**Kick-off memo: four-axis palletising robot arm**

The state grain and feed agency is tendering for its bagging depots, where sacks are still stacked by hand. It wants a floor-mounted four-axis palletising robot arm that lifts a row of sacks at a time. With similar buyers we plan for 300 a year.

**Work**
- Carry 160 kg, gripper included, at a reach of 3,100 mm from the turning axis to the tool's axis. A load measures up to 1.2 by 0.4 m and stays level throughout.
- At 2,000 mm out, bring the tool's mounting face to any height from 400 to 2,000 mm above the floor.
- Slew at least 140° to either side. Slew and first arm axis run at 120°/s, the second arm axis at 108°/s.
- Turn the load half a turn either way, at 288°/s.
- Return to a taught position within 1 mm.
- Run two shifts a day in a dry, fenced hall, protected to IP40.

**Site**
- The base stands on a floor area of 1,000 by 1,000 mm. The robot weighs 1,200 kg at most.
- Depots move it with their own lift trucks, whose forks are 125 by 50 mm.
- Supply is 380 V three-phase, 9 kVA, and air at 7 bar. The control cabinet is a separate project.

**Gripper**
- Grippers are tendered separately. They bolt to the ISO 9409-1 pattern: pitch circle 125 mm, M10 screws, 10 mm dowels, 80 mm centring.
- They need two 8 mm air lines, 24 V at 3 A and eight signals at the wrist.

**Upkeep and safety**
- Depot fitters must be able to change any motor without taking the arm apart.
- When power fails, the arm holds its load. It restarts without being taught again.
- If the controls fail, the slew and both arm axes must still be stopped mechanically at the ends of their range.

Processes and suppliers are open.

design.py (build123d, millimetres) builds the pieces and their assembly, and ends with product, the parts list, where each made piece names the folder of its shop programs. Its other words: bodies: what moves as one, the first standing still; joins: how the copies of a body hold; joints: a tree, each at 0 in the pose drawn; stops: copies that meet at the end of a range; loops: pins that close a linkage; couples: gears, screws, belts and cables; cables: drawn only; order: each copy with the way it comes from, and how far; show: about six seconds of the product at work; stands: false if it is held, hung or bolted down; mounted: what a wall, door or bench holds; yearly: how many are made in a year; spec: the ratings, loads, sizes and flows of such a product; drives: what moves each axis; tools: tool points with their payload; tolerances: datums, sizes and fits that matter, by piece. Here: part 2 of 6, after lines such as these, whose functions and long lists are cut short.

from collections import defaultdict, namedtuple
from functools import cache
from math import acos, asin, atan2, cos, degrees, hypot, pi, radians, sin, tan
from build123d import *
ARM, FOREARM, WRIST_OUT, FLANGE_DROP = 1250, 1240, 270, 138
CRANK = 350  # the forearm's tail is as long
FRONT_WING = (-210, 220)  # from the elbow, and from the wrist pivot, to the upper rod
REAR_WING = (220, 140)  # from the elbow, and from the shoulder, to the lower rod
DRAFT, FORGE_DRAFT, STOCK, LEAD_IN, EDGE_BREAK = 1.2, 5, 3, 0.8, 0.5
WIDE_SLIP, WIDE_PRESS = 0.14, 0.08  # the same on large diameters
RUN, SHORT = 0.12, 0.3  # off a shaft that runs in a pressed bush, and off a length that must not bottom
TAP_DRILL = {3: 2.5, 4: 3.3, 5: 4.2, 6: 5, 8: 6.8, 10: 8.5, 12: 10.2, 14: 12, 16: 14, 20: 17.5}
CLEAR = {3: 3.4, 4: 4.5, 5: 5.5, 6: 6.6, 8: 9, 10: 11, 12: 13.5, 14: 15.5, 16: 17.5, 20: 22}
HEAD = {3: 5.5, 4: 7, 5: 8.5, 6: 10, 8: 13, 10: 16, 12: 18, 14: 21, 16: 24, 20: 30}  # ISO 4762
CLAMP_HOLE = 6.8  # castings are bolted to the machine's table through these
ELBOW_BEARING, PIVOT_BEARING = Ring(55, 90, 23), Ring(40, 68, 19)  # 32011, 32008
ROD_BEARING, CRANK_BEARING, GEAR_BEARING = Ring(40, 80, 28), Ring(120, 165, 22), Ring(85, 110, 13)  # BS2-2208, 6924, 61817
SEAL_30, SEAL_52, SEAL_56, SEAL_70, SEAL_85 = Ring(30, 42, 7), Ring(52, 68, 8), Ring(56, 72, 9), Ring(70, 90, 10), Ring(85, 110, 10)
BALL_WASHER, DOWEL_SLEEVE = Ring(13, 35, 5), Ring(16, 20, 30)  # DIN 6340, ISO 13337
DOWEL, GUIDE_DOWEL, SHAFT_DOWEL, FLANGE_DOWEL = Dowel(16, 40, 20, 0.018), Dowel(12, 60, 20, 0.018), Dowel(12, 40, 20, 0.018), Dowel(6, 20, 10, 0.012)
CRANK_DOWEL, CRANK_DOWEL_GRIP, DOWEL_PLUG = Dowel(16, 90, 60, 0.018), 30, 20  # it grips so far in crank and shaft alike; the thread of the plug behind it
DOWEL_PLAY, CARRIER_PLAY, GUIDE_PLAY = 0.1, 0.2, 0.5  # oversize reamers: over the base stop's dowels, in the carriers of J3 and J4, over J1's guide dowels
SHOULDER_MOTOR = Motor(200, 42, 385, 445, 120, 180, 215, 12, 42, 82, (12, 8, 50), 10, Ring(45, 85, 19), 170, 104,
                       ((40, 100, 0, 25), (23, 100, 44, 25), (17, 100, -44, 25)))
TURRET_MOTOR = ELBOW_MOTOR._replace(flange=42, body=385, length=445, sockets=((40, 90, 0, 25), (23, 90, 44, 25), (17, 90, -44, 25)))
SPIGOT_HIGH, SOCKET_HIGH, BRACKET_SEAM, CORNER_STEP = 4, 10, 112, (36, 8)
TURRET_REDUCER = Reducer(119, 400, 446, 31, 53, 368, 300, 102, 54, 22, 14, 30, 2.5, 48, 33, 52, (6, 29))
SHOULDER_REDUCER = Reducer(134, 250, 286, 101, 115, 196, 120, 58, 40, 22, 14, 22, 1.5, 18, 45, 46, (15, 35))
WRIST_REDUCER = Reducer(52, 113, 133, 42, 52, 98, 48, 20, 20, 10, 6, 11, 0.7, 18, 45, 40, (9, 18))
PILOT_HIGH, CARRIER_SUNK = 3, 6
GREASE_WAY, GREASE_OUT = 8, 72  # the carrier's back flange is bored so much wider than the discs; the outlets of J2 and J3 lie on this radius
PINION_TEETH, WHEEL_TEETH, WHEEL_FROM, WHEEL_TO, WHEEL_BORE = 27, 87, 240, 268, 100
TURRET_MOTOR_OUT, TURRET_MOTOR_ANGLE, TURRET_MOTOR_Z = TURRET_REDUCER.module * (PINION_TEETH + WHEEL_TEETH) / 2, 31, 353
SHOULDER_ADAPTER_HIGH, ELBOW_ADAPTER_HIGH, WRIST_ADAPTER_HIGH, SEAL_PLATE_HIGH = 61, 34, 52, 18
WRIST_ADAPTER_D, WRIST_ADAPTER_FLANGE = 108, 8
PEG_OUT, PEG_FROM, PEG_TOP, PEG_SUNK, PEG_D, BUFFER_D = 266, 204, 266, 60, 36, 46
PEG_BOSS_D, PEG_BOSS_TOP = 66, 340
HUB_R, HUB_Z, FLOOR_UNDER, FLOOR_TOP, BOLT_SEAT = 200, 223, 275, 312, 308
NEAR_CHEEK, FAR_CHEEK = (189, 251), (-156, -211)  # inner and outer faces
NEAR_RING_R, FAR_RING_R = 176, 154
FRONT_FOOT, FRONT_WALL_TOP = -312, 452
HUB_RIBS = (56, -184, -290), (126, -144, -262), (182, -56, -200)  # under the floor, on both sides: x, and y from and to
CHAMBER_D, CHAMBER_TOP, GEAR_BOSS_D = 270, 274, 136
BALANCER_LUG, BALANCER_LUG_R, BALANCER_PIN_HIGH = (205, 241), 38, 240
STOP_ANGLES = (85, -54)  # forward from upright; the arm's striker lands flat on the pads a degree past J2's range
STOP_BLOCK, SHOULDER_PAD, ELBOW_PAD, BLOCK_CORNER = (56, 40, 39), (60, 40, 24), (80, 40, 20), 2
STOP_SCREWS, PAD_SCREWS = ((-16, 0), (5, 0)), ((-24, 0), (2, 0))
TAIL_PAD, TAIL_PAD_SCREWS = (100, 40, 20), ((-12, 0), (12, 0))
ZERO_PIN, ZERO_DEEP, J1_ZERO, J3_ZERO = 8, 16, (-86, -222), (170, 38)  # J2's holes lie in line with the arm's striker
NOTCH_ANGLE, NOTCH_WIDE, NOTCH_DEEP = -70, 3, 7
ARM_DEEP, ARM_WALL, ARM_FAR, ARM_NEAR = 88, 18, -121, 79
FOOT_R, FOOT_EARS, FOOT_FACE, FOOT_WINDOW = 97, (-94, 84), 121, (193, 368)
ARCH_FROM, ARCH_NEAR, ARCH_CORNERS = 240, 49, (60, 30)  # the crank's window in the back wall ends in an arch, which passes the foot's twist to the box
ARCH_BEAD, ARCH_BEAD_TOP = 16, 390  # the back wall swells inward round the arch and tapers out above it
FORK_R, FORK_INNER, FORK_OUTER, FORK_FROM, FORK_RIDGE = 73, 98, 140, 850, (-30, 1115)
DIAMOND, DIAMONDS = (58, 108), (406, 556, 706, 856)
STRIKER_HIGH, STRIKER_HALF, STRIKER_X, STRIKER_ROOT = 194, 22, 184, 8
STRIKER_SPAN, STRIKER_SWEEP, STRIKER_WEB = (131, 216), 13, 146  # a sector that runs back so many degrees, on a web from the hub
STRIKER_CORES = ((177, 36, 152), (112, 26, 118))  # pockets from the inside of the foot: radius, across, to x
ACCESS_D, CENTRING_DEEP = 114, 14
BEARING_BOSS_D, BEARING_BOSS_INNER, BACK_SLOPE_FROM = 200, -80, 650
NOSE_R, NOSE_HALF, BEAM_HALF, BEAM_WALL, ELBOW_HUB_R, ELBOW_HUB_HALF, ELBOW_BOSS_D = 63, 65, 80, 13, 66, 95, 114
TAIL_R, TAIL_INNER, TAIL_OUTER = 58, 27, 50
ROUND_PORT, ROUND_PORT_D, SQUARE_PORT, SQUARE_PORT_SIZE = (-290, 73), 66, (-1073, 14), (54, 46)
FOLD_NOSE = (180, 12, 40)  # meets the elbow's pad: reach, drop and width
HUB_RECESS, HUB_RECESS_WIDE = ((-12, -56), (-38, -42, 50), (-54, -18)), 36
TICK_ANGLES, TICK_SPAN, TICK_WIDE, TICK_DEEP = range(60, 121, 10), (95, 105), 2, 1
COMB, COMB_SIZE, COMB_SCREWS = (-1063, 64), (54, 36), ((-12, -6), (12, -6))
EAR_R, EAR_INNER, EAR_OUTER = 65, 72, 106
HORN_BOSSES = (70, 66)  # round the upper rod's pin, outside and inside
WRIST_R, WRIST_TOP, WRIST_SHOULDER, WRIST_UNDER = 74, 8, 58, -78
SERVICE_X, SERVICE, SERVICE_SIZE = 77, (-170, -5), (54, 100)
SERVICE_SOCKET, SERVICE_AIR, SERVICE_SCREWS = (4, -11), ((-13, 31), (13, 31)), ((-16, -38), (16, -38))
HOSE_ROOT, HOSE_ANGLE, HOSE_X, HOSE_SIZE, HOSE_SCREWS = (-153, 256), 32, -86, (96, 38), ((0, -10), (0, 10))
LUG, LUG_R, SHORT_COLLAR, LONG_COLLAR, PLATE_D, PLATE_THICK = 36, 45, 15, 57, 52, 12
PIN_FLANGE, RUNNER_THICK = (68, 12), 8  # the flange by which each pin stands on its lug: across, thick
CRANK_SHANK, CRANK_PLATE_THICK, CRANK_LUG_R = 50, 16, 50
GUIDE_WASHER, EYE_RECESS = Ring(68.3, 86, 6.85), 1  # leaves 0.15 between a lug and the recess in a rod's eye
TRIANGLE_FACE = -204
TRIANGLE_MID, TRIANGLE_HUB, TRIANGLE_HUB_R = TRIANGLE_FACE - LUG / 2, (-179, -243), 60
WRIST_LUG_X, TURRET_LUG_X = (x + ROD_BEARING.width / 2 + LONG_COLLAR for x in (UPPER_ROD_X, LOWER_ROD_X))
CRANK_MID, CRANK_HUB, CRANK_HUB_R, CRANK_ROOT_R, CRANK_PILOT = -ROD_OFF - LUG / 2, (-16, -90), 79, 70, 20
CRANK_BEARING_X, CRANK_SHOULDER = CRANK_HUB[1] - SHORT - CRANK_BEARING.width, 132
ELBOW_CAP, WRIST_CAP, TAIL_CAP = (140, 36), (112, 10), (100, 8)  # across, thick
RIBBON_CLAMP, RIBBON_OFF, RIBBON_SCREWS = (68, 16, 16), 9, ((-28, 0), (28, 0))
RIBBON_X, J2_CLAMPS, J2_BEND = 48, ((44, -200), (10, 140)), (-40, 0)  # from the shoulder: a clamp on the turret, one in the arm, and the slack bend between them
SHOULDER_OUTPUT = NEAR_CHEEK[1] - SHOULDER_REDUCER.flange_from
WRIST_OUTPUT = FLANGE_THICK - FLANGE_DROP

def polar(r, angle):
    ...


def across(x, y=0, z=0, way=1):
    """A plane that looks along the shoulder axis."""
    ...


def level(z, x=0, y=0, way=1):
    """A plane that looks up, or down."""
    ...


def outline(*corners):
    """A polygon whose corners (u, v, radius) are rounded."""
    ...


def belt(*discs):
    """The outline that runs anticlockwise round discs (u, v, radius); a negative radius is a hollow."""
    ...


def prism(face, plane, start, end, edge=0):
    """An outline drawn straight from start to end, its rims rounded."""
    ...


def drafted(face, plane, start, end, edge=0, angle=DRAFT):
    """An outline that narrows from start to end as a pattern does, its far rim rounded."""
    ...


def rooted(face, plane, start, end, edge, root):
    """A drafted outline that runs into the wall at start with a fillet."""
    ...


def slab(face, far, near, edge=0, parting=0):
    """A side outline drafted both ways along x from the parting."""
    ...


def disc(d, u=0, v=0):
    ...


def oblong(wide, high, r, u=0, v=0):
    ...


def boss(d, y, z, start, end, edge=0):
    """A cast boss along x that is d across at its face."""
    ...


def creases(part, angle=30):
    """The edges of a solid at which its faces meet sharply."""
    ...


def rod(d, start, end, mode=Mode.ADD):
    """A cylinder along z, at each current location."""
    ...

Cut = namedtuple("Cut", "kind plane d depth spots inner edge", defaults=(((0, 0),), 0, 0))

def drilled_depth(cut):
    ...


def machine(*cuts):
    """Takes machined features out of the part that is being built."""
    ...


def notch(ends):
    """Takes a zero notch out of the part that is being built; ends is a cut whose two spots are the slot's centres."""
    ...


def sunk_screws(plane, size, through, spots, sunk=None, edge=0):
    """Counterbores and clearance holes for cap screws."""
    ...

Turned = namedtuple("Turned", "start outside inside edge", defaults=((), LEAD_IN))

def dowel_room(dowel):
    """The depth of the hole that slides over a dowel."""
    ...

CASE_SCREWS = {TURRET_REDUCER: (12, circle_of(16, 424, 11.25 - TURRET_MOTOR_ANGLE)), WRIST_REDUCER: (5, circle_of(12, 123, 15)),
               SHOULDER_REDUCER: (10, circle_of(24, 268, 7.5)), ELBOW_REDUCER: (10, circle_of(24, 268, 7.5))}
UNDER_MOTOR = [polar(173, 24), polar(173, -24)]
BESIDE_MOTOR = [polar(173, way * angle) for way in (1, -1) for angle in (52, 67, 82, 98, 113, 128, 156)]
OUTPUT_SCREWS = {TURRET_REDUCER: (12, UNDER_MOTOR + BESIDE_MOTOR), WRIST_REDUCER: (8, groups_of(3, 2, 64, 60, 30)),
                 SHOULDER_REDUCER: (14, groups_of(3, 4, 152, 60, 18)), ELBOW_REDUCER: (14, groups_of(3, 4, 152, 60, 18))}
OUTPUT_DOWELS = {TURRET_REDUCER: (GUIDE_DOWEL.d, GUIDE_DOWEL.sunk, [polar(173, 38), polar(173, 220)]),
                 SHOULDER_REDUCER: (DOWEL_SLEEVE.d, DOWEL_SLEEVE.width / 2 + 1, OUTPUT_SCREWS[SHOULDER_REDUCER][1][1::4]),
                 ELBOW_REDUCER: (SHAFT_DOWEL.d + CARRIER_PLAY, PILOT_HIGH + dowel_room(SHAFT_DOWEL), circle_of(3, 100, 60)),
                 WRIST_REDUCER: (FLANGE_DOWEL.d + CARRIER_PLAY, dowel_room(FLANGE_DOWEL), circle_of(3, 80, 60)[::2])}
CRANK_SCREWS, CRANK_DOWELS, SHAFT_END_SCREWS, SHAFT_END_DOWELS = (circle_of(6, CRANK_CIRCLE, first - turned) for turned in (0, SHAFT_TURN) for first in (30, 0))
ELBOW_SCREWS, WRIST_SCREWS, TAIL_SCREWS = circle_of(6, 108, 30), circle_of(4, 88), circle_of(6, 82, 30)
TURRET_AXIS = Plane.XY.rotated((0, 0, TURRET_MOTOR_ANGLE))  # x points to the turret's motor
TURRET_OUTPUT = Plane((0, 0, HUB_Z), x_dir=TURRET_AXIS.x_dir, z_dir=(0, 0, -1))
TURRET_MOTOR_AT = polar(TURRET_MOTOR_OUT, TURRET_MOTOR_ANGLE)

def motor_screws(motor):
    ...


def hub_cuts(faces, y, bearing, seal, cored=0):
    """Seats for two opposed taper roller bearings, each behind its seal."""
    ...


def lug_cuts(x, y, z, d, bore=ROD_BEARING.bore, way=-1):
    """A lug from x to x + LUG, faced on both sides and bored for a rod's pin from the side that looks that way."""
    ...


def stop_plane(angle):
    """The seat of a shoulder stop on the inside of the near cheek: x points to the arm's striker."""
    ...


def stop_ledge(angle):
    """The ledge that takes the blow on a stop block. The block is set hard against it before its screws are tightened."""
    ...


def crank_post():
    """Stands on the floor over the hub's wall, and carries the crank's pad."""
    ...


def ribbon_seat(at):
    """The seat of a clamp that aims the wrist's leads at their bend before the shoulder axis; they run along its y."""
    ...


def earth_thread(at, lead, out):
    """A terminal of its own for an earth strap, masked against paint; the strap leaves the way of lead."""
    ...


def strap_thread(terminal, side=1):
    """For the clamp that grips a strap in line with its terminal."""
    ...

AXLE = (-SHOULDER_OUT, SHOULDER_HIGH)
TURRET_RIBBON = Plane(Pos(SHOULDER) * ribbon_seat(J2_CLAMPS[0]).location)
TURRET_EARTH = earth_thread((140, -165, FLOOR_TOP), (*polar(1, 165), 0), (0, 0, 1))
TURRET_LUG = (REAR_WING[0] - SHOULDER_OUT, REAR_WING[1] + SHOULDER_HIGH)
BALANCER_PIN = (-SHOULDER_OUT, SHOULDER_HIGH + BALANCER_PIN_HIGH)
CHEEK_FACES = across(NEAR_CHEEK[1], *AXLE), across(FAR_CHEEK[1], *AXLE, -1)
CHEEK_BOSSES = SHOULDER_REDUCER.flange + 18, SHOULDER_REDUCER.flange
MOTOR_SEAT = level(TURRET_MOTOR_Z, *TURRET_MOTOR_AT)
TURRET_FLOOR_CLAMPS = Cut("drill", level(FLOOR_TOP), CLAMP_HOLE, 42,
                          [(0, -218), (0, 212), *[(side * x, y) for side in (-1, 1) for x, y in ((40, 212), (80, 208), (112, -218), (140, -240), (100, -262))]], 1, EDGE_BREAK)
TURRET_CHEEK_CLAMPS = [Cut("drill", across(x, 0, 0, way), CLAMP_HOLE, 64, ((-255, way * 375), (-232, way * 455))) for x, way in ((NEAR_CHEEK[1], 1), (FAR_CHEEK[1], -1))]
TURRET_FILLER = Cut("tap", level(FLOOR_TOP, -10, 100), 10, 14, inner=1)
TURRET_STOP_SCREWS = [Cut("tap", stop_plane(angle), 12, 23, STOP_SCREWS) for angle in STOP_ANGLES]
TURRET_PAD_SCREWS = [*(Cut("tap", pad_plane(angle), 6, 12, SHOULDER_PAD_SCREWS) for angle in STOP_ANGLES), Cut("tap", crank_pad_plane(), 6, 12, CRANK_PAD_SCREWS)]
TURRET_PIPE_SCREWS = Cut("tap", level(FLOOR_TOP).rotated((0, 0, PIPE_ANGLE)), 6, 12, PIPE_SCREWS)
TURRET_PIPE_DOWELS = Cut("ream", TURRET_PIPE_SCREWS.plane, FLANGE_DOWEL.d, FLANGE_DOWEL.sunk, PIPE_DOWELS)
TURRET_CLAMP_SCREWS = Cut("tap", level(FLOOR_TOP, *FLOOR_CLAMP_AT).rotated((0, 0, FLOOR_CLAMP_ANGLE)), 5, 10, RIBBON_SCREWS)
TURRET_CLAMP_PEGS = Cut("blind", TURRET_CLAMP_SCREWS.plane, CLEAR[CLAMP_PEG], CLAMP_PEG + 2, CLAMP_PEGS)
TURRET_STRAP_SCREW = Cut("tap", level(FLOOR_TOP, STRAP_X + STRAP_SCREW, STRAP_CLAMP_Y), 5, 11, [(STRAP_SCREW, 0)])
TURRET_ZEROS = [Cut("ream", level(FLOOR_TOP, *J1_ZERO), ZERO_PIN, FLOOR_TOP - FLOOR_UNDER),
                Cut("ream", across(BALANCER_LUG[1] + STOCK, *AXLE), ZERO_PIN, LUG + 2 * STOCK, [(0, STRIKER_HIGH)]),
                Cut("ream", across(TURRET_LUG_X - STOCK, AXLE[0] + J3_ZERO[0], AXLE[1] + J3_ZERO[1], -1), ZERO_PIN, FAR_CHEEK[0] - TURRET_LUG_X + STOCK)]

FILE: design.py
TURRET_HOLES = [Cut("drill", TURRET_OUTPUT, CLEAR[12], BOLT_SEAT - HUB_Z + 1, BESIDE_MOTOR), Cut("drill", TURRET_OUTPUT, CLEAR[12], TURRET_MOTOR_Z - HUB_Z - 12, UNDER_MOTOR),
                Cut("drill", TURRET_FILLER.plane, TAP_DRILL[10], 40), TURRET_FILLER, *TURRET_STOP_SCREWS, TURRET_STRAP_SCREW,
                TURRET_PIPE_SCREWS, TURRET_PIPE_DOWELS, TURRET_CLAMP_SCREWS, TURRET_CLAMP_PEGS,
                *TURRET_PAD_SCREWS, Cut("tap", TURRET_RIBBON, 5, 12, RIBBON_SCREWS), TURRET_EARTH,
                Cut("drill", level(PEG_BOSS_TOP, 0, -PEG_OUT), CLEAR[12], PEG_BOSS_TOP - PEG_TOP - PEG_SUNK + 1, inner=1), *TURRET_ZEROS]
TURRET_BOLT_SEATS = [Cut("spot", TURRET_AXIS.offset(FLOOR_TOP), 22, FLOOR_TOP - BOLT_SEAT, BESIDE_MOTOR, 22), Cut("spot", TURRET_AXIS.offset(TURRET_MOTOR_Z), 20, 13, UNDER_MOTOR)]
TURRET_BACK_FACE, TURRET_LUG_CUTS = lug_cuts(TURRET_LUG_X, *TURRET_LUG, PLATE_D + 6)[0], lug_cuts(TURRET_LUG_X, *TURRET_LUG, PIN_FLANGE[0] + 6)[1:]
BALANCER_FACE, BALANCER_BACK_FACE, BALANCER_BORE = lug_cuts(BALANCER_LUG[0], *BALANCER_PIN, PLATE_D + 6, way=1)
TURRET_CUTS = [
    Cut("face", level(HUB_Z - PILOT_HIGH, way=-1), TURRET_REDUCER.pilot + 7, STOCK + 1, inner=CHAMBER_D - 3),
    Cut("face", level(HUB_Z, way=-1), 2 * HUB_R + 4, PILOT_HIGH + 1, inner=TURRET_REDUCER.pilot - WIDE_SLIP),
    Cut("bevel", level(HUB_Z - PILOT_HIGH, way=-1), TURRET_REDUCER.pilot - WIDE_SLIP, LEAD_IN),
    Cut("rim", level(HUB_Z, way=-1), 2 * HUB_R, LEAD_IN / 2),
    Cut("ream", TURRET_OUTPUT, GUIDE_DOWEL.d + GUIDE_PLAY, dowel_room(GUIDE_DOWEL), OUTPUT_DOWELS[TURRET_REDUCER][2]),
    Cut("face", level(CHAMBER_TOP, way=-1), GEAR_BOSS_D + 4, STOCK + 1, inner=GEAR_BEARING.d - 10),
    Cut("bore", level(CHAMBER_TOP, way=-1), GEAR_BEARING.d, GEAR_BEARING.width + SHORT, inner=92),
    Cut("relief", level(CHAMBER_TOP + GEAR_BEARING.width, way=-1), TURRET_REDUCER.hole, 2, inner=84),
    Cut("bore", level(CHAMBER_TOP + GEAR_BEARING.width + 2, way=-1), SEAL_70.d, SEAL_70.width + 1, inner=76),
    Cut("spot", level(PEG_TOP - STOCK, 0, -PEG_OUT, -1), 50, STOCK, inner=1),
    Cut("bore", level(PEG_TOP, 0, -PEG_OUT, -1), PEG_D, PEG_SUNK),
    Cut("face", MOTOR_SEAT, 246, 7, inner=86),
    Cut("bore", MOTOR_SEAT, TURRET_MOTOR.spigot, SPIGOT_HIGH + SEAL_PLATE_HIGH + SHORT, inner=92),
    Cut("tap", MOTOR_SEAT, TURRET_MOTOR.bolt, 26, motor_screws(TURRET_MOTOR)),
    *TURRET_BOLT_SEATS,
    *[Cut("face", face, 306, STOCK + 1, inner=230) for face in CHEEK_FACES],
    *[Cut("rim", face, d, LEAD_IN) for face, d in zip(CHEEK_FACES, CHEEK_BOSSES)],
    *[Cut("bore", face, SHOULDER_REDUCER.body, 64, inner=SHOULDER_REDUCER.body - 14) for face in CHEEK_FACES],
    *[Cut("tap", face, 10, 24, CASE_SCREWS[SHOULDER_REDUCER][1]) for face in CHEEK_FACES],
    BALANCER_FACE, BALANCER_BORE,
    *TURRET_LUG_CUTS,
]


@cache
def turret_skin():
    y, z = AXLE
    front, near, far = (FRONT_FOOT + 4, FLOOR_UNDER + 14, 14), NEAR_CHEEK[1] - STOCK, FAR_CHEEK[1] + STOCK
    tail = [(226, FLOOR_UNDER + 14, 14), (226, 316, 14)]
    with BuildPart() as turret:
        add(drafted(belt(front, *tail, (184, 342, -12), (151, 345, 15), (-78, 375, -14), (-215, 490, 80), (y, z, NEAR_RING_R)), Plane.YZ, 0, near, 6))
        add(drafted(belt(front, *tail, (-150, 380, -50), (y, z, FAR_RING_R), (-440, 488, 40)), Plane.YZ, 0, far, 5))
        plan = outline((-230, -600), (270, -600), (270, 40), (208, 150, 20), (90, 232, 150), (-120, 232, 150), (-230, 70))
        add(prism(plan, Plane.XY, 200, 900), mode=Mode.INTERSECT)
        for side, wide, back in ((1, near, -256), (-1, -far, -226)):  # the front corners flare from a round floor to square shoulders
            sections = []
            for high, points in ((270, ((50, -316), (wide - 80, -298), (wide + 2, back))), (530, ((wide - 16, -532), (wide - 6, -529), (wide + 2, -524)))):
                a, b, c = [(side * u, v, high) for u, v in points]
                corner = (side * (wide + 30), points[0][1] - 30, high)
                sections.append(Face(Wire([Edge.make_three_point_arc(a, b, c), Edge.make_line(c, corner), Edge.make_line(corner, a)])))
            loft(sections, ruled=True, mode=Mode.SUBTRACT)
        recess = outline((-338, 417, 16), (-262, 355, 16), (-126, 355, 16), (-158, 502, 16), (-240, 482, 60))
        add(drafted(recess, Plane.YZ, near + 1, near - 22, 5, 12), mode=Mode.SUBTRACT)
        window = outline((-372, 440, 9), (-296, 362, 9), (-268, 462, 9))
        add(drafted(window, Plane.YZ, far - 1, FAR_CHEEK[0] + 10, angle=3), mode=Mode.SUBTRACT)
        for face, d in zip((NEAR_CHEEK[1] + STOCK, FAR_CHEEK[1] - STOCK), CHEEK_BOSSES):
            add(boss(d, y, z, face * 0.9, face))
        add(drafted(belt((*BALANCER_PIN, BALANCER_LUG_R), (y - 22, z + 140, 30), (y + 45, z + 140, 30)), Plane.YZ, 0, BALANCER_LUG[1] + STOCK, 4))
        horn = belt((*TURRET_LUG, LUG_R + 4), (y + 22, z + 170, 34), (y - 16, z + 124, 30), (y + 115, z - 20, 30))  # carries the lower rod
        add(drafted(horn, Plane.YZ, 0, TURRET_LUG_X - STOCK, 4))
        for angle in STOP_ANGLES:
            seat = stop_plane(angle)
            corners = [seat.origin + seat.x_dir * u + Vector(0, *polar(v, 90 + angle)) for u, v in ((-66, 27), (30, 27), (30, -50), (-110, -110))]
            add(drafted(outline(*[(p.Y, p.Z, 9) for p in corners]), Plane.YZ, 0, near - 8, 3))
            add(prism(oblong(20, SHOULDER_PAD[1], 2, STOP_BLOCK[0] / 2 - 10), seat, -19, 2))  # the pad's land
        add(crank_post())
        # the hub over the reducer, with its ribs and the boss of the stop peg
        rod(2 * HUB_R, HUB_Z - STOCK, FLOOR_UNDER + 10)
        rod(TURRET_REDUCER.pilot + 2 * STOCK, HUB_Z - PILOT_HIGH - STOCK, HUB_Z)
        for x, root, tip in HUB_RIBS:
            rib = outline((root, HUB_Z + 1), (tip, FLOOR_UNDER - 3), (tip, FLOOR_UNDER + 12), (root, FLOOR_UNDER + 12))
            add([prism(rib, across(side * x), -7, 7) for side in (-1, 1)])
        add(prism(disc(PEG_BOSS_D, 0, -PEG_OUT), Plane.XY, PEG_TOP - STOCK, FLOOR_UNDER + 12, 3))
    return turret.part


@cache
def turret_rooms():
    """The room between the cheeks with their bores, the gear chamber, and the cored hole for the stop peg."""
    y, z = AXLE
    with BuildPart() as between:
        side = outline((-640, FRONT_WALL_TOP), (-424, FRONT_WALL_TOP, 8), (FRONT_FOOT + 4, FLOOR_TOP, 30), (300, FLOOR_TOP), (300, 980), (-640, 980))
        add(prism(side, Plane.YZ, FAR_CHEEK[0], NEAR_CHEEK[0]))
        fillet([e for e in creases(between.part) if abs(e.center().X) > 100 and e.center().Z < 500], 7)
        above = outline((y - 110, z + 100), (y + 100, z + 100), (y + 100, 970), (y - 110, 970)) - disc(2 * NEAR_RING_R - 9, y, z)
        add(prism(above, Plane.YZ, 0, BALANCER_LUG[0] - STOCK) & drafted(oblong(200, 400, 10, y - 5, 900), Plane.YZ, 0, 260))  # the arm's striker passes the lug
        add(drafted(disc(140, *TURRET_LUG), Plane.YZ, 0, TURRET_LUG_X + LUG + STOCK))
        add(prism(oblong(260, 188, 24, TURRET_MOTOR_AT[0] + 48, TURRET_MOTOR_AT[1]), Plane.XY, 300, TURRET_MOTOR_Z + 2), mode=Mode.SUBTRACT)
        add(prism(disc(PEG_BOSS_D, 0, -PEG_OUT), Plane.XY, 300, PEG_BOSS_TOP, 4), mode=Mode.SUBTRACT)
        add([stop_ledge(angle) for angle in STOP_ANGLES], mode=Mode.SUBTRACT)
        add([crank_post(), prism(oblong(RIBBON_CLAMP[0] + 8, 22, 5), TURRET_RIBBON, -80, 0)], mode=Mode.SUBTRACT)
        add(prism(outline((-32, 338, 6), (40, 338, 6), (60, 396, 6), (-52, 396, 6)), Plane.XZ, 300, 470))  # front window
        for face, way in ((NEAR_CHEEK[1], 1), (FAR_CHEEK[1], -1)):
            add(boss(SHOULDER_REDUCER.body - 13, y, z, 0, face + 40 * way))
    with BuildPart() as chamber:
        low, high, seat = WHEEL_FROM - 4, FLOOR_TOP - 18, GEAR_BEARING.d / 2 - STOCK
        revolve(Plane.XZ * outline((0, 200), (CHAMBER_D / 2, 200), (CHAMBER_D / 2, low), (152, low, 8), (152, high, 8), (GEAR_BOSS_D / 2, high, 8),
                                   (GEAR_BOSS_D / 2, CHAMBER_TOP - STOCK), (seat, CHAMBER_TOP - STOCK), (seat, CHAMBER_TOP + GEAR_BEARING.width - 1),
                                   (42, CHAMBER_TOP + GEAR_BEARING.width - 1), (42, high + 10), (38, high + 10), (38, FLOOR_TOP + 10), (0, FLOOR_TOP + 10)), Axis.Z)
        with Locations(TURRET_MOTOR_AT):
            rod(92, WHEEL_FROM - 5, TURRET_MOTOR_Z + 12)
    return [between.part, chamber.part, drafted(disc(PEG_D - 2 * STOCK, 0, -PEG_OUT), Plane.XY, PEG_TOP - 2 * STOCK, PEG_TOP + PEG_SUNK - 2 * STOCK, 5)]


def make_turret():
    with BuildPart() as turret:
        add(turret_skin())
        add(turret_rooms(), mode=Mode.SUBTRACT)
        machine(*TURRET_CUTS, TURRET_BACK_FACE, BALANCER_BACK_FACE, TURRET_FLOOR_CLAMPS, *TURRET_CHEEK_CLAMPS, *TURRET_HOLES)
    return turret.part


# ================================================================ upright arm
SLOPE = Vector(0, FORK_RIDGE[0] + ARM_DEEP, FORK_RIDGE[1] - FORK_FROM).normalized()
ELBOW_PAD_PLANE = Plane(Vector(-8, *FORK_RIDGE) - SLOPE * 48, x_dir=(1, 0, 0), z_dir=Vector(1, 0, 0).cross(SLOPE))
ARM_PAD_SCREWS = Cut("tap", ELBOW_PAD_PLANE, 6, 15, PAD_SCREWS)
BACK_SLOPE = Vector(0, ARM_DEEP + 3, BACK_SLOPE_FROM - FORK_RIDGE[1]).normalized()
# The forearm's tail meets this pad half a degree past J3's range, and sinks 9 into it before the rear rod would reach the arm
TAIL_PAD_PLANE = Plane(Vector(0, 0, FORK_RIDGE[1]) + BACK_SLOPE * 215, x_dir=(1, 0, 0), z_dir=Vector(1, 0, 0).cross(BACK_SLOPE))
ARM_TAIL_SCREWS, ARM_ZERO = Cut("tap", TAIL_PAD_PLANE, 6, 16, TAIL_PAD_SCREWS), Cut("ream", across(STRIKER_X, 0, STRIKER_HIGH), ZERO_PIN, ZERO_DEEP)
ARM_BEARING_FACE = ARM_FAR - 1
ARM_EARTH = earth_thread((102, ARM_DEEP - 102 * tan(radians(DRAFT)), 150), (0, 0, -1), (*polar(1, 90 - DRAFT), 0))
FOOT_RIBBON_SCREWS = Cut("tap", ribbon_seat(J2_CLAMPS[1]), 5, 12, RIBBON_SCREWS)
ARM_RIBBON = Plane((-FORK_INNER, 27, ARM - 106), x_dir=(0, *polar(1, -35)), z_dir=(1, 0, 0))  # the harness runs along its y
ARM_RIBBON_SCREWS = Cut("drill", Plane(ARM_RIBBON.offset(FORK_INNER + STOCK - FORK_OUTER).origin, ARM_RIBBON.x_dir, (-1, 0, 0)), CLEAR[5], FORK_OUTER - FORK_INNER, RIBBON_SCREWS, 1)
ARM_CLAMPS = Cut("drill", across(ARM_FAR, way=-1), CLAMP_HOLE, ARM_WALL + 2, [(0, -z) for z in DIAMONDS], 1)
ARM_OUTLET = Cut("tap", across(FOOT_EARS[1], GREASE_OUT, 0, -1), 10, 14, inner=1)  # for J2's grease; it lies on top with the arm forward
FORK_FACES = across(FORK_OUTER, 0, ARM), across(-FORK_OUTER, 0, ARM, -1)

ARM_CUTS = [
    Cut("face", across(SHOULDER_OUTPUT), 204, STOCK + 1),
    Cut("bore", across(SHOULDER_OUTPUT), SHOULDER_REDUCER.pilot, CENTRING_DEEP, inner=100),
    Cut("relief", across(SHOULDER_OUTPUT - CENTRING_DEEP), ACCESS_D, SHOULDER_OUTPUT - CENTRING_DEEP - FOOT_EARS[1] + 1, inner=100),
    *[Cut("bore", across(SHOULDER_OUTPUT, *spot), DOWEL_SLEEVE.d, DOWEL_SLEEVE.width / 2) for spot in OUTPUT_DOWELS[SHOULDER_REDUCER][2]],
    Cut("spot", across(SHOULDER_OUTPUT), 16, 10, [p for p in OUTPUT_SCREWS[SHOULDER_REDUCER][1] if p not in OUTPUT_DOWELS[SHOULDER_REDUCER][2]]),  # for the screws' shanks
    Cut("tap", across(SHOULDER_OUTPUT), 14, 50, OUTPUT_SCREWS[SHOULDER_REDUCER][1]), ARM_ZERO,
    Cut("drill", across(SHOULDER_OUTPUT, GREASE_OUT), TAP_DRILL[10], SHOULDER_OUTPUT - FOOT_EARS[1] + 1),
    Cut("face", across(ARM_BEARING_FACE, way=-1), BEARING_BOSS_D + 6, STOCK + 1, inner=CRANK_BEARING.d - 20),
    # bored through, so that the outer ring floats: the two reducers alone place arm and crank along the axis
    Cut("bore", across(ARM_BEARING_FACE, way=-1), CRANK_BEARING.d, BEARING_BOSS_INNER - ARM_BEARING_FACE + 1, inner=CRANK_BEARING.d - 14),
    *[Cut("face", face, 136, STOCK + 1) for face in FORK_FACES],
    *[Cut("bore", face, SEAL_70.bore, FORK_OUTER - FORK_INNER + 1, inner=58) for face in FORK_FACES],
    *[Cut("tap", face, 10, 24, ELBOW_SCREWS) for face in FORK_FACES],
]


def striker():
    """A sector that rises from the hub, each flank parallel to a radius. J2's peak presses it on a pad with 57 kN, which gives 77 MPa at its root;
    a run into the stop at full speed crushes the pad, which is then changed."""
    (relief, outer), inner, half = STRIKER_SPAN, ACCESS_D / 2 + 2 * STRIKER_ROOT, STRIKER_HALF
    front, back = (Plane.XY.rotated((0, 0, angle)) for angle in (0, -STRIKER_SWEEP))
    corners = [flank.from_local_coords((u, v)) for flank, u, v in ((front, -half, outer), (front, -half, inner), (back, half, inner), (back, half, outer))]
    with BuildPart() as lug:
        add(rooted(outline(*[(p.X, p.Y, 6) for p in corners]), Plane.YZ, FOOT_FACE, STRIKER_X, 3, STRIKER_ROOT))
        add(boss(2 * relief, 0, 0, STRIKER_X + 1, STRIKER_WEB, 6), mode=Mode.SUBTRACT)  # clears the reducer
    return lug.part


def bearing_boss():
    return boss(BEARING_BOSS_D, 0, 0, BEARING_BOSS_INNER, ARM_BEARING_FACE - STOCK)


@cache
def arm_skin():
    rear = [(ARM_DEEP + 200, 90, -200), (ARM_DEEP - 300, FORK_FROM - 10, 300), (FORK_R + 293, ARM - 100, -300)]
    side = belt((0, 0, FOOT_R), *rear, (0, ARM, FORK_R), *[(-y, z, r) for y, z, r in rear[::-1]])
    ear = FORK_OUTER - STOCK
    front = outline((ARM_FAR, -120), (FOOT_FACE, -120), (FOOT_FACE, 245, 120), (ARM_NEAR, 375, 160), (ARM_NEAR, FORK_FROM + 20, 300),
                    (ear, 1100, 300), (ear, ARM + 100), (-ear, ARM + 100), (-ear, 1050, 400), (ARM_FAR, FORK_FROM + 20, 400))
    with BuildPart() as arm:
        add(slab(side, -160, 160))
        add(prism(front, Plane.XZ, -120, 120), mode=Mode.INTERSECT)
        fillet(creases(arm.part), 6)
        add(boss(190, 0, 0, 0, SHOULDER_OUTPUT + STOCK))
        add(bearing_boss())
        for way in (-1, 1):
            add(boss(126, 0, ARM, way * 120, way * (FORK_OUTER + STOCK)))
        add(striker())
        add(drafted(outline((-12, ARM + 60), (12, ARM + 60), (0, ARM + FORK_R + 18, 4)), Plane.YZ, 0, FORK_INNER + 16))  # zero pointer
    return arm.part


@cache
def arm_rooms():
    """The room in the foot, the hollow with its four windows, and the gap of the fork."""
    deep, (ridge_y, ridge_z) = ARM_DEEP - ARM_WALL, FORK_RIDGE
    with BuildPart() as foot:
        side = outline((-140, -140, 20), (140, -140, 20), (140, FOOT_WINDOW[1], 20), (40, FOOT_WINDOW[1], 20), (-50, FOOT_WINDOW[0], 20), (-140, FOOT_WINDOW[0], 20))
        add(slab(side, *FOOT_EARS, 12))
        near, far = ((x, FOOT_WINDOW[1] - abs(x) * tan(radians(DRAFT)), r) for x, r in zip((ARCH_NEAR, FOOT_EARS[0]), ARCH_CORNERS))
        arch = outline((FOOT_EARS[1], -150), (FOOT_EARS[1], ARCH_FROM), near, (0, FOOT_WINDOW[1]), far, (FOOT_EARS[0], -150))
        add(prism(arch, Plane.XZ, -150, 150), mode=Mode.INTERSECT)
        shelf = [FOOT_RIBBON_SCREWS.plane.from_local_coords((0, v, w)) for v, w in ((-12, 0), (12, 0), (12, -20), (-12, -20))]  # for the harness
        add(prism(outline(*[(p.Y, p.Z, 3) for p in shelf]), Plane.YZ, RIBBON_X - RIBBON_CLAMP[0] / 2 - 2, FOOT_FACE), mode=Mode.SUBTRACT)
        add(boss(101, 0, 0, 0, SHOULDER_OUTPUT + 35))
        add([boss(d, *polar(r, 90 - STRIKER_SWEEP / 2), FOOT_EARS[1] - 1, end, 10) for r, d, end in STRIKER_CORES])
        add(bearing_boss(), mode=Mode.SUBTRACT)
        add(boss(CRANK_BEARING.d - 13, 0, 0, 0, ARM_FAR - 35))
    with BuildPart() as hollow:
        bead = (deep - ARCH_BEAD, 160, 14), (deep - ARCH_BEAD, ARCH_BEAD_TOP, 100), (deep, ARCH_BEAD_TOP + 4 * ARCH_BEAD, 100)
        side = outline((-deep, 160, 14), *bead, (deep, BACK_SLOPE_FROM + 12, 100), (-6, 1052, 10), (-27, 1052, 10), (-deep, FORK_FROM, 100))
        add(prism(side, Plane.YZ, ARM_FAR + ARM_WALL, ARM_NEAR - ARM_WALL, 10))
        add(prism(outline((-42, 985), (8, 985), (50, 1000), (28, ridge_z + 8), (-22, ridge_z + 8)), Plane.YZ, -96, -52, 4))  # the harness leaves here
        wide, high = DIAMOND[0] / 2 + 2, DIAMOND[1] / 2 + 6
        for z in DIAMONDS:
            add(drafted(outline((0, z - high, 4), (wide, z, 6), (0, z + high, 4), (-wide, z, 6)), Plane.YZ, 40, ARM_NEAR + 45))
    with BuildPart() as fork:
        low = Vector(0, -ARM_DEEP, FORK_FROM) - SLOPE * 14
        side = outline((-130, low.Z), (low.Y, low.Z), (ridge_y, ridge_z, 6), (0, ridge_z, 6), (ARM_DEEP + 3, BACK_SLOPE_FROM), (130, BACK_SLOPE_FROM), (130, ARM + 120), (-130, ARM + 120))
        add(prism(side, Plane.YZ, -120, 120))
        gap = outline((-FORK_INNER - 6, BACK_SLOPE_FROM - 10), (ARM_NEAR - ARM_WALL + 2, BACK_SLOPE_FROM - 10), (ARM_NEAR - 12, FORK_FROM + 20, 300),
                      (FORK_INNER, 1070, 300), (FORK_INNER, ARM + 130), (-FORK_INNER, ARM + 130), (-FORK_INNER, 1070, 300))
        add(prism(gap, Plane.XZ, -150, 150), mode=Mode.INTERSECT)
        for way in (-1, 1):
            add(boss(59, 0, ARM, 0, way * (FORK_OUTER + 30)))
    return [foot.part, hollow.part, fork.part]


def make_upright_arm():
    with BuildPart() as arm:
        add(arm_skin())
        add(arm_rooms(), mode=Mode.SUBTRACT)
        machine(*ARM_CUTS, ARM_CLAMPS, ARM_PAD_SCREWS, ARM_TAIL_SCREWS, ARM_RIBBON_SCREWS, FOOT_RIBBON_SCREWS, ARM_EARTH, ARM_OUTLET)
    return arm.part


# ================================================================ forearm
TAIL_FACES = across(TAIL_OUTER, CRANK), across(-TAIL_OUTER, CRANK, 0, -1)
COMB_PLANES = [Plane((way * NOSE_HALF, *COMB), x_dir=(0, way, 0), z_dir=(way, 0, 0)) for way in (1, -1)]
FOREARM_COMB_SCREWS = [Cut("tap", plane, 4, 8, COMB_SCREWS) for plane in COMB_PLANES]
FOREARM_RIBBON_SCREWS = Cut("tap", Plane((-BEAM_HALF, -140, ROUND_PORT[1]), x_dir=(0, 0, 1), z_dir=(-1, 0, 0)), 5, 15, RIBBON_SCREWS)
FOREARM_EARTH = earth_thread((-NOSE_HALF, -1012, -34), (0, -1, 0), (-1, 0, 0))
FOREARM_STRAP_SCREW = strap_thread(FOREARM_EARTH, -1)
FOREARM_CLAMPS = [Cut("drill", across(way * x, y, z, way), CLAMP_HOLE, BEAM_WALL + 8, inner=1)
                  for x, y, z in ((NOSE_HALF, COMB[0], COMB[1] - 12), (BEAM_HALF, 62, 98)) for way in (1, -1)]
FOREARM_CUTS = [
    *[Cut("face", across(way * ELBOW_HUB_HALF, way=way), 124, STOCK + 1) for way in (1, -1)],
    *[Cut("rim", across(way * ELBOW_HUB_HALF, way=way), ELBOW_BOSS_D, LEAD_IN) for way in (1, -1)],
    *hub_cuts((ELBOW_HUB_HALF, -ELBOW_HUB_HALF), 0, ELBOW_BEARING, SEAL_70, 68),
    *hub_cuts((NOSE_HALF, -NOSE_HALF), -FOREARM, PIVOT_BEARING, SEAL_52, 46),
    *[Cut("face", face, 104, STOCK + 1) for face in TAIL_FACES],
    *[Cut("rim", face, TAIL_CAP[0], LEAD_IN) for face in TAIL_FACES],
    *[Cut("bore", face, PLATE_D, TAIL_OUTER - TAIL_INNER + 1) for face in TAIL_FACES],
    *[Cut("tap", face, 6, 14, TAIL_SCREWS) for face in TAIL_FACES],
]


def forearm_plan(less):
    half = [(NOSE_HALF - less, -FOREARM - 90), (NOSE_HALF - less, -980, 2000), (BEAM_HALF - less, -380, 2000),
            (BEAM_HALF - less, 110, 250), (TAIL_OUTER - 2 - less, 275, 200), (TAIL_OUTER - 2 - less, CRANK + 90)]
    return prism(outline(*half, *[(-c[0], *c[1:]) for c in half[::-1]]), Plane.XY, -120, 220)


@cache
def forearm_skin():
    side = belt((-FOREARM, 0, NOSE_R), (-195, -187, -200), (0, 0, ELBOW_HUB_R), (180, -333, -300), (CRANK, 0, TAIL_R),
                (-10, -100, 261), (-850, 3093, -3000))
    with BuildPart() as forearm:
        add(slab(side, -100, 100))
        add(forearm_plan(0), mode=Mode.INTERSECT)
        fillet(creases(forearm.part), 6)
        reach, drop, wide = FOLD_NOSE
        add(slab(outline((-reach - 20, 22, 2), (-reach, -drop, 6), (-60, -drop, 4), (-60, 22, 2)), -wide / 2, wide / 2, 1))
        for way in (-1, 1):
            add(boss(ELBOW_BOSS_D, 0, 0, way * 60, way * (ELBOW_HUB_HALF + STOCK)))
            add(boss(TAIL_CAP[0], CRANK, 0, way * 40, way * (TAIL_OUTER + STOCK)))
            add(boss(ROUND_PORT_D + 20, *ROUND_PORT, way * 70, way * (BEAM_HALF + 4), 3))
            rim = oblong(SQUARE_PORT_SIZE[0] + 14, SQUARE_PORT_SIZE[1] + 14, 8, *SQUARE_PORT)
            add(drafted(rim, Plane.YZ, way * 58, way * (NOSE_HALF + 2.5), 2))
    return forearm.part


@cache
def forearm_rooms():
    """The hollow with its cable ports, the slot of the rear rod, the recess under the elbow, and the two hub bores."""
    with BuildPart() as hollow:
        side = outline((-1172, -44, 16), (-170, 30, 214), (-66, -2, 10), (-52, 68, 45), (62, 68, 55), (66, -34, 10), (250, 36, 10), (250, 70, 10),
                       (20, 156, 230), (-640, 87, 3000), (-1172, 52, 16))
        add(prism(side, Plane.YZ, -90, 90))
        add(forearm_plan(BEAM_WALL), mode=Mode.INTERSECT)
        fillet(creases(hollow.part), 6)
        for way in (-1, 1):
            add(boss(ROUND_PORT_D - 2, *ROUND_PORT, way * 30, way * (BEAM_HALF + 40)))
            add(drafted(oblong(*SQUARE_PORT_SIZE, 5, *SQUARE_PORT), Plane.YZ, way * 40, way * (NOSE_HALF + 40)))
    slot = slab(outline((95, -110, 14), (CRANK + 100, -110, 14), (CRANK + 100, 110, 14), (CRANK - 50, 110, 14), (CRANK - 90, 20, 30), (95, -45, 14)), -TAIL_INNER, TAIL_INNER, 3)
    hubs = [slab(disc(d, y, 0), -half - 35, half + 35) for d, y, half in ((73, 0, ELBOW_HUB_HALF), (50, -FOREARM, NOSE_HALF))]
    (rear, _), _, (_, top) = HUB_RECESS
    recess = slab(outline(*HUB_RECESS, (-110, top), (-110, -100), (rear, -100)), -HUB_RECESS_WIDE / 2, HUB_RECESS_WIDE / 2)
    return [hollow.part, slot, recess, *hubs]


def make_forearm():
    with BuildPart() as forearm:
        add(forearm_skin())
        add(forearm_rooms(), mode=Mode.SUBTRACT)
        machine(*FOREARM_CUTS, *FOREARM_CLAMPS, *FOREARM_COMB_SCREWS, FOREARM_RIBBON_SCREWS, FOREARM_EARTH, FOREARM_STRAP_SCREW)
        with BuildSketch(across(BEAM_HALF)):  # the elbow's scale
            for angle in TICK_ANGLES:
                SlotCenterPoint(polar(sum(TICK_SPAN) / 2, angle), polar(TICK_SPAN[1], angle), TICK_WIDE)
        extrude(amount=-TICK_DEEP, mode=Mode.SUBTRACT)
    return forearm.part


# ================================================================ wrist housing
EAR_FACES = across(EAR_OUTER), across(-EAR_OUTER, way=-1)
WRIST_SEAT = WRIST_OUTPUT + WRIST_REDUCER.length + WRIST_ADAPTER_FLANGE
WRIST_PORT_Z, WRIST_POCKET = -28, (-142, -52)
SERVICE_PLANE = across(SERVICE_X, *SERVICE)
HOSE_PLANE = Plane((HOSE_X, *HOSE_ROOT), x_dir=(0, *polar(1, HOSE_ANGLE)), z_dir=(1, 0, 0))
WRIST_PORTS = [Cut("tap", across(x, -WRIST_OUT, WRIST_PORT_Z, way), 8, 12, inner=2) for x, way in ((WRIST_R, 1), (-101, -1))]
WRIST_SIDE_HOLES = [Cut("drill", port.plane, TAP_DRILL[8], abs(port.plane.origin.X) - 40, inner=2) for port in WRIST_PORTS]
WRIST_SERVICE_SCREWS, WRIST_HOSE_SCREWS = Cut("tap", SERVICE_PLANE, 5, 10, SERVICE_SCREWS), Cut("tap", HOSE_PLANE, 5, 10, HOSE_SCREWS)
WRIST_CHEEK_CLAMP = Cut("drill", across(-EAR_INNER, -48, 105), CLAMP_HOLE, EAR_OUTER - EAR_INNER, inner=1)
WRIST_DRAIN = Cut("drill", level(WRIST_POCKET[1], 0, WRIST_POCKET[0]), 8, 30, inner=1)
WRIST_RIBBON = Plane((-56, WRIST_POCKET[0], 20), x_dir=(0, 1, 0), z_dir=(0, 0, 1))  # a shelf inside the window
WRIST_RIBBON_SCREWS = Cut("tap", WRIST_RIBBON, 5, 12, RIBBON_SCREWS)
WRIST_EARTH = earth_thread((STOCK - EAR_OUTER, -195, -20), (0, 1, 0), (-1, 0, 0))
WRIST_STRAP_SCREW = strap_thread(WRIST_EARTH)
WRIST_NOTCH = Cut("notch", level(WRIST_UNDER, 0, -WRIST_OUT, -1), NOTCH_WIDE, NOTCH_DEEP, [polar(WRIST_R + r, -NOTCH_ANGLE) for r in (4, -1)])
WRIST_CUTS = [
    *[Cut("face", face, 118, STOCK + 1) for face in EAR_FACES],
    *[Cut("rim", face, WRIST_CAP[0], LEAD_IN) for face in EAR_FACES],
    *[Cut("bore", face, SEAL_52.bore, EAR_OUTER - EAR_INNER + 1) for face in EAR_FACES],
    *[Cut("tap", face, 8, 18, WRIST_SCREWS) for face in EAR_FACES],
    *lug_cuts(WRIST_LUG_X, *FRONT_WING, 76),
    Cut("rim", across(WRIST_LUG_X, *FRONT_WING, -1), HORN_BOSSES[0], LEAD_IN / 2), Cut("rim", across(WRIST_LUG_X + LUG, *FRONT_WING), HORN_BOSSES[1], LEAD_IN),
    Cut("face", level(WRIST_UNDER, 0, -WRIST_OUT, -1), 2 * WRIST_R + 12, STOCK + 2),
    Cut("bore", level(WRIST_UNDER, 0, -WRIST_OUT, -1), WRIST_REDUCER.flange + 1, WRIST_SEAT - WRIST_UNDER, inner=WRIST_ADAPTER_D - 8),
    Cut("bore", level(WRIST_SEAT, 0, -WRIST_OUT, -1), WRIST_ADAPTER_D, WRIST_TOP - WRIST_SEAT + 1, inner=WRIST_ADAPTER_D - 8),
    Cut("tap", level(WRIST_SEAT, 0, -WRIST_OUT, -1), 5, 14, CASE_SCREWS[WRIST_REDUCER][1]),
    Cut("spot", SERVICE_PLANE, 25, 40, (SERVICE_SOCKET,)),
    WRIST_SERVICE_SCREWS, WRIST_HOSE_SCREWS,
]


@cache
def wrist_skin():
    cheek, nose = EAR_OUTER - STOCK, -WRIST_OUT - WRIST_R - 30
    under = [(nose, WRIST_UNDER + 6, 10), (-216, WRIST_UNDER + 56, 60), (-112, -266, -200), (0, 0, EAR_R)]
    near = belt(*under, (-150, WRIST_TOP + 91, -90), (nose, WRIST_TOP - 9, 10))
    shoulder = [(-278, WRIST_SHOULDER + 10, -8), (-286, WRIST_SHOULDER - 12, 12), (-306, WRIST_TOP + 8, -6)]
    far = belt(*under, (*FRONT_WING, LUG_R + 2), *shoulder, (nose, WRIST_TOP - 9, 10))
    plan = belt((0, -WRIST_OUT, WRIST_R), (SERVICE_X - 20, -225, 20), (SERVICE_X + 14, -128, -14), (cheek - 12, -80, 12), (cheek - 12, 90, 12),
                (12 - cheek, 90, 12), (36 - cheek, -258, 36))
    with BuildPart() as wrist:
        add(drafted(near, Plane.YZ, 0, cheek + 10))
        add(drafted(far, Plane.YZ, 0, -cheek - 10))
        add(prism(plan, Plane.XY, -100, 300), mode=Mode.INTERSECT)
        window = outline((-206, 20, 14), (-28, 20, 14), (-84, 108, 60), (-178, 178, 14), (-222, 160, 14))
        add(drafted(window - disc(2 * EAR_R), Plane.YZ, -cheek - 1, 5 - EAR_INNER, angle=2), mode=Mode.SUBTRACT)
        for way in (-1, 1):
            add(boss(WRIST_CAP[0], 0, 0, way * 90, way * (EAR_OUTER + STOCK)))
        add(boss(HORN_BOSSES[0], *FRONT_WING, -90, WRIST_LUG_X - STOCK))
        tab = [HOSE_PLANE.from_local_coords((u, v, 0)) for u, v in ((-50, -22), (12, -22), (12, 22), (-50, 22))]
        add(drafted(outline(*[(p.Y, p.Z, 6) for p in tab]), Plane.YZ, 0, 1 - cheek))
    return wrist.part


@cache
def wrist_rooms():
    """The gap of the fork, the room over the deck, a pocket for the tool's cable, and the drive's bore."""
    with BuildPart() as room:
        side = outline((-NOSE_R - 18, -120), (110, -120), (110, 330), (-370, 330), (-370, WRIST_TOP), (-NOSE_R - 18, WRIST_TOP, 10))
        add(prism(side, Plane.YZ, -EAR_INNER, EAR_INNER))
        add(boss(HORN_BOSSES[1], *FRONT_WING, -90, WRIST_LUG_X + LUG + STOCK), mode=Mode.SUBTRACT)
        seat = [HOSE_PLANE.from_local_coords((u, v, 0)) for u, v in ((-12, -32), (40, -32), (40, 32), (-12, 32))]
        add(drafted(outline(*[(p.Y, p.Z, 4) for p in seat]), Plane.YZ, -60, HOSE_X))
        add(prism(oblong(110, 76, 14, -10, WRIST_POCKET[0]), Plane.XY, WRIST_POCKET[1], 30, 8))
        add(prism(oblong(RIBBON_CLAMP[0] + 22, 36, 4, 0, 8), WRIST_RIBBON, -20, 0), mode=Mode.SUBTRACT)
        with Locations((0, -WRIST_OUT)):
            rod(WRIST_ADAPTER_D - 8, -110, 30)
    return [room.part]


def make_wrist_housing():
    with BuildPart() as wrist:
        add(wrist_skin())
        add(wrist_rooms(), mode=Mode.SUBTRACT)
        machine(*WRIST_CUTS, WRIST_CHEEK_CLAMP, WRIST_DRAIN, *WRIST_SIDE_HOLES, *WRIST_PORTS, WRIST_RIBBON_SCREWS, WRIST_EARTH, WRIST_STRAP_SCREW)
        notch(WRIST_NOTCH)
    return wrist.part


# ================================================================ crank and triangle
CRANK_JOINT = CRANK_HUB[1] + CRANK_PILOT
CRANK_BOLTS = sunk_screws(across(CRANK_HUB[0]), 16, CRANK_HUB[0] - CRANK_JOINT, CRANK_SCREWS, edge=EDGE_BREAK)
# Six fitted dowels carry J3's torque both ways. Crank and shaft are screwed together, reamed H7 in one pass from the shaft's back,
# and kept as a pair. Screws in the two jacking threads bear on dowels and lift the crank off
CRANK_DOWEL_HOLES = Cut("ream", across(CRANK_JOINT, way=-1), CRANK_DOWEL.d, dowel_room(CRANK_DOWEL), CRANK_DOWELS)
CRANK_JACKS = Cut("tap", across(CRANK_HUB[0]), 10, CRANK_HUB[0] - CRANK_JOINT - dowel_room(CRANK_DOWEL), CRANK_DOWELS[1::3])
CRANK_DOWEL_POINTS = CRANK_DOWEL_HOLES._replace(kind="blind", d=CRANK_DOWEL_HOLES.d - 0.2, depth=drilled_depth(CRANK_DOWEL_HOLES))
CRANK_CLAMPS = Cut("drill", across(CRANK_MID + 16), CLAMP_HOLE, 33, ((125, 0), (275, 0)), 1, EDGE_BREAK)
LUG_RIM = round(GUIDE_WASHER.d - LUG * tan(radians(DRAFT)), 1)  # a drafted lug of the crank or the triangle, at its faces
CRANK_CUTS = [
    Cut("face", across(CRANK_HUB[0]), 2 * CRANK_HUB_R + 6, STOCK + 1), Cut("face", across(CRANK_HUB[1], way=-1), 2 * CRANK_HUB_R + 6, STOCK + 1),
    Cut("face", across(CRANK_HUB[1] + 2, way=-1), CRANK_SHOULDER + 44, 3, inner=CRANK_SHOULDER),  # leaves a lip that keeps the bearing's inner ring
    Cut("bore", across(CRANK_HUB[1], way=-1), CRANK_BEARING.bore, CRANK_PILOT),
    Cut("ream", across(CRANK_MID - 16, *J3_ZERO, -1), ZERO_PIN, ZERO_DEEP),
    *CRANK_BOLTS, *lug_cuts(CRANK_MID - LUG / 2, CRANK, 0, GUIDE_WASHER.d + 6, CRANK_SHANK, 1),
    *[Cut("rim", across(CRANK_MID + way * LUG / 2, CRANK, 0, way), LUG_RIM, LEAD_IN) for way in (1, -1)],
]


@cache
def crank_skin():
    with BuildPart() as crank:
        add(slab(belt((0, 0, CRANK_ROOT_R), (CRANK, 0, CRANK_LUG_R)), CRANK_MID - 16, CRANK_MID + 16, 5, CRANK_MID))
        add(slab(disc(2 * CRANK_HUB_R), CRANK_HUB[1] - STOCK, CRANK_HUB[0] + STOCK, 6, CRANK_MID))
        add(slab(disc(GUIDE_WASHER.d, CRANK), CRANK_MID - LUG / 2 - STOCK, CRANK_MID + LUG / 2 + STOCK, 0, CRANK_MID))
        add(drafted(disc(62), Plane.YZ, CRANK_HUB[1] - STOCK, CRANK_MID - 1, 10, 5), mode=Mode.SUBTRACT)
    return crank.part


def make_crank():
    with BuildPart() as crank:
        add(crank_skin())
        machine(*CRANK_CUTS, CRANK_CLAMPS, CRANK_DOWEL_HOLES, CRANK_DOWEL_POINTS, CRANK_JACKS)
    return crank.part


TRIANGLE_CLAMPS = Cut("drill", across(TRIANGLE_MID + 14), CLAMP_HOLE, 29, ((-130, 100), (130, 55), (10, 200)), 1, EDGE_BREAK)
TRIANGLE_CUTS = [
    Cut("face", across(TRIANGLE_HUB[0]), 2 * TRIANGLE_HUB_R + 6, STOCK + 1), Cut("face", across(TRIANGLE_HUB[1], way=-1), 2 * TRIANGLE_HUB_R + 6, STOCK + 1),
    *hub_cuts(TRIANGLE_HUB, 0, PIVOT_BEARING, SEAL_52, 46),
    *lug_cuts(TRIANGLE_FACE - LUG, *FRONT_WING, GUIDE_WASHER.d + 6), *lug_cuts(TRIANGLE_FACE - LUG, *REAR_WING, GUIDE_WASHER.d + 6),
    *[Cut("rim", across(TRIANGLE_MID + way * LUG / 2, *wing, way), LUG_RIM, LEAD_IN) for wing in (FRONT_WING, REAR_WING) for way in (1, -1)],
]


@cache
def triangle_skin():
    with BuildPart() as triangle:
        add(slab(belt((0, 0, TRIANGLE_HUB_R - 8), (*REAR_WING, LUG_R), (*FRONT_WING, LUG_R), (-347, -126, -300)), TRIANGLE_MID - 14, TRIANGLE_MID + 14, 5, TRIANGLE_MID))
        window = outline((-40, 74, 20), (58, 66, 20), (180, 132, 12), (-180, 200, 12))
        for way in (-1, 1):
            add(drafted(window, Plane.YZ, TRIANGLE_MID, TRIANGLE_MID + way * 16, angle=-3), mode=Mode.SUBTRACT)
        add(slab(disc(2 * TRIANGLE_HUB_R), TRIANGLE_HUB[1] - STOCK, TRIANGLE_HUB[0] + STOCK, 6, TRIANGLE_MID))
        for wing in (FRONT_WING, REAR_WING):
            add(slab(disc(GUIDE_WASHER.d, *wing), TRIANGLE_FACE - LUG - STOCK, TRIANGLE_FACE + STOCK, 0, TRIANGLE_MID))
    return triangle.part


@cache
def triangle_rooms():
    return [slab(disc(50), TRIANGLE_HUB[1] - 30, TRIANGLE_HUB[0] + 30, 0, TRIANGLE_MID)]


def make_triangle():
    with BuildPart() as triangle:
        add(triangle_skin())
        add(triangle_rooms(), mode=Mode.SUBTRACT)
        machine(*TRIANGLE_CUTS, TRIANGLE_CLAMPS)
    return triangle.part


# ================================================================ pinions, centre gear and adapters
def gear_tip(module, teeth):
    return module * (teeth + 2)


# A pinion lies in its motor's frame: seal track, keyed hub, a neck for the hob to run out, teeth. One screw draws it on to the shaft.
Pinion = namedtuple("Pinion", "motor module teeth start end shape")
PINION_TOP, KEYWAY_RUN_OUT = -6, 4


def pinion(motor, module, teeth, start, end, steps, sunk=0):
    """Teeth from start to end, and the steps above them."""
    bores = [(HEAD[motor.screw] + 4, start + sunk)] * bool(sunk) + [(CLEAR[motor.screw], -motor.reach), (motor.shaft, PINION_TOP)]
    return Pinion(motor, module, teeth, start, end, Turned(start, [(gear_tip(module, teeth), end), *steps], bores, 0.5))


def sun_pinion(motor, reducer, adapter, neck, steps):
    start, end = (z - reducer.length - adapter for z in reducer.face)
    return pinion(motor, reducer.module, reducer.sun, start, end, [(neck[0], end + neck[1]), *steps])

TURRET_PINION = pinion(TURRET_MOTOR, TURRET_REDUCER.module, PINION_TEETH, WHEEL_FROM - TURRET_MOTOR_Z - 1, WHEEL_TO - TURRET_MOTOR_Z + 1,
                       [(SEAL_56.bore, PINION_TOP)], 11)
SHOULDER_PINION = sun_pinion(SHOULDER_MOTOR, SHOULDER_REDUCER, SHOULDER_ADAPTER_HIGH, (23, 16), [(30, -94), (48, -86), (56, -34), (SEAL_85.bore, PINION_TOP)])
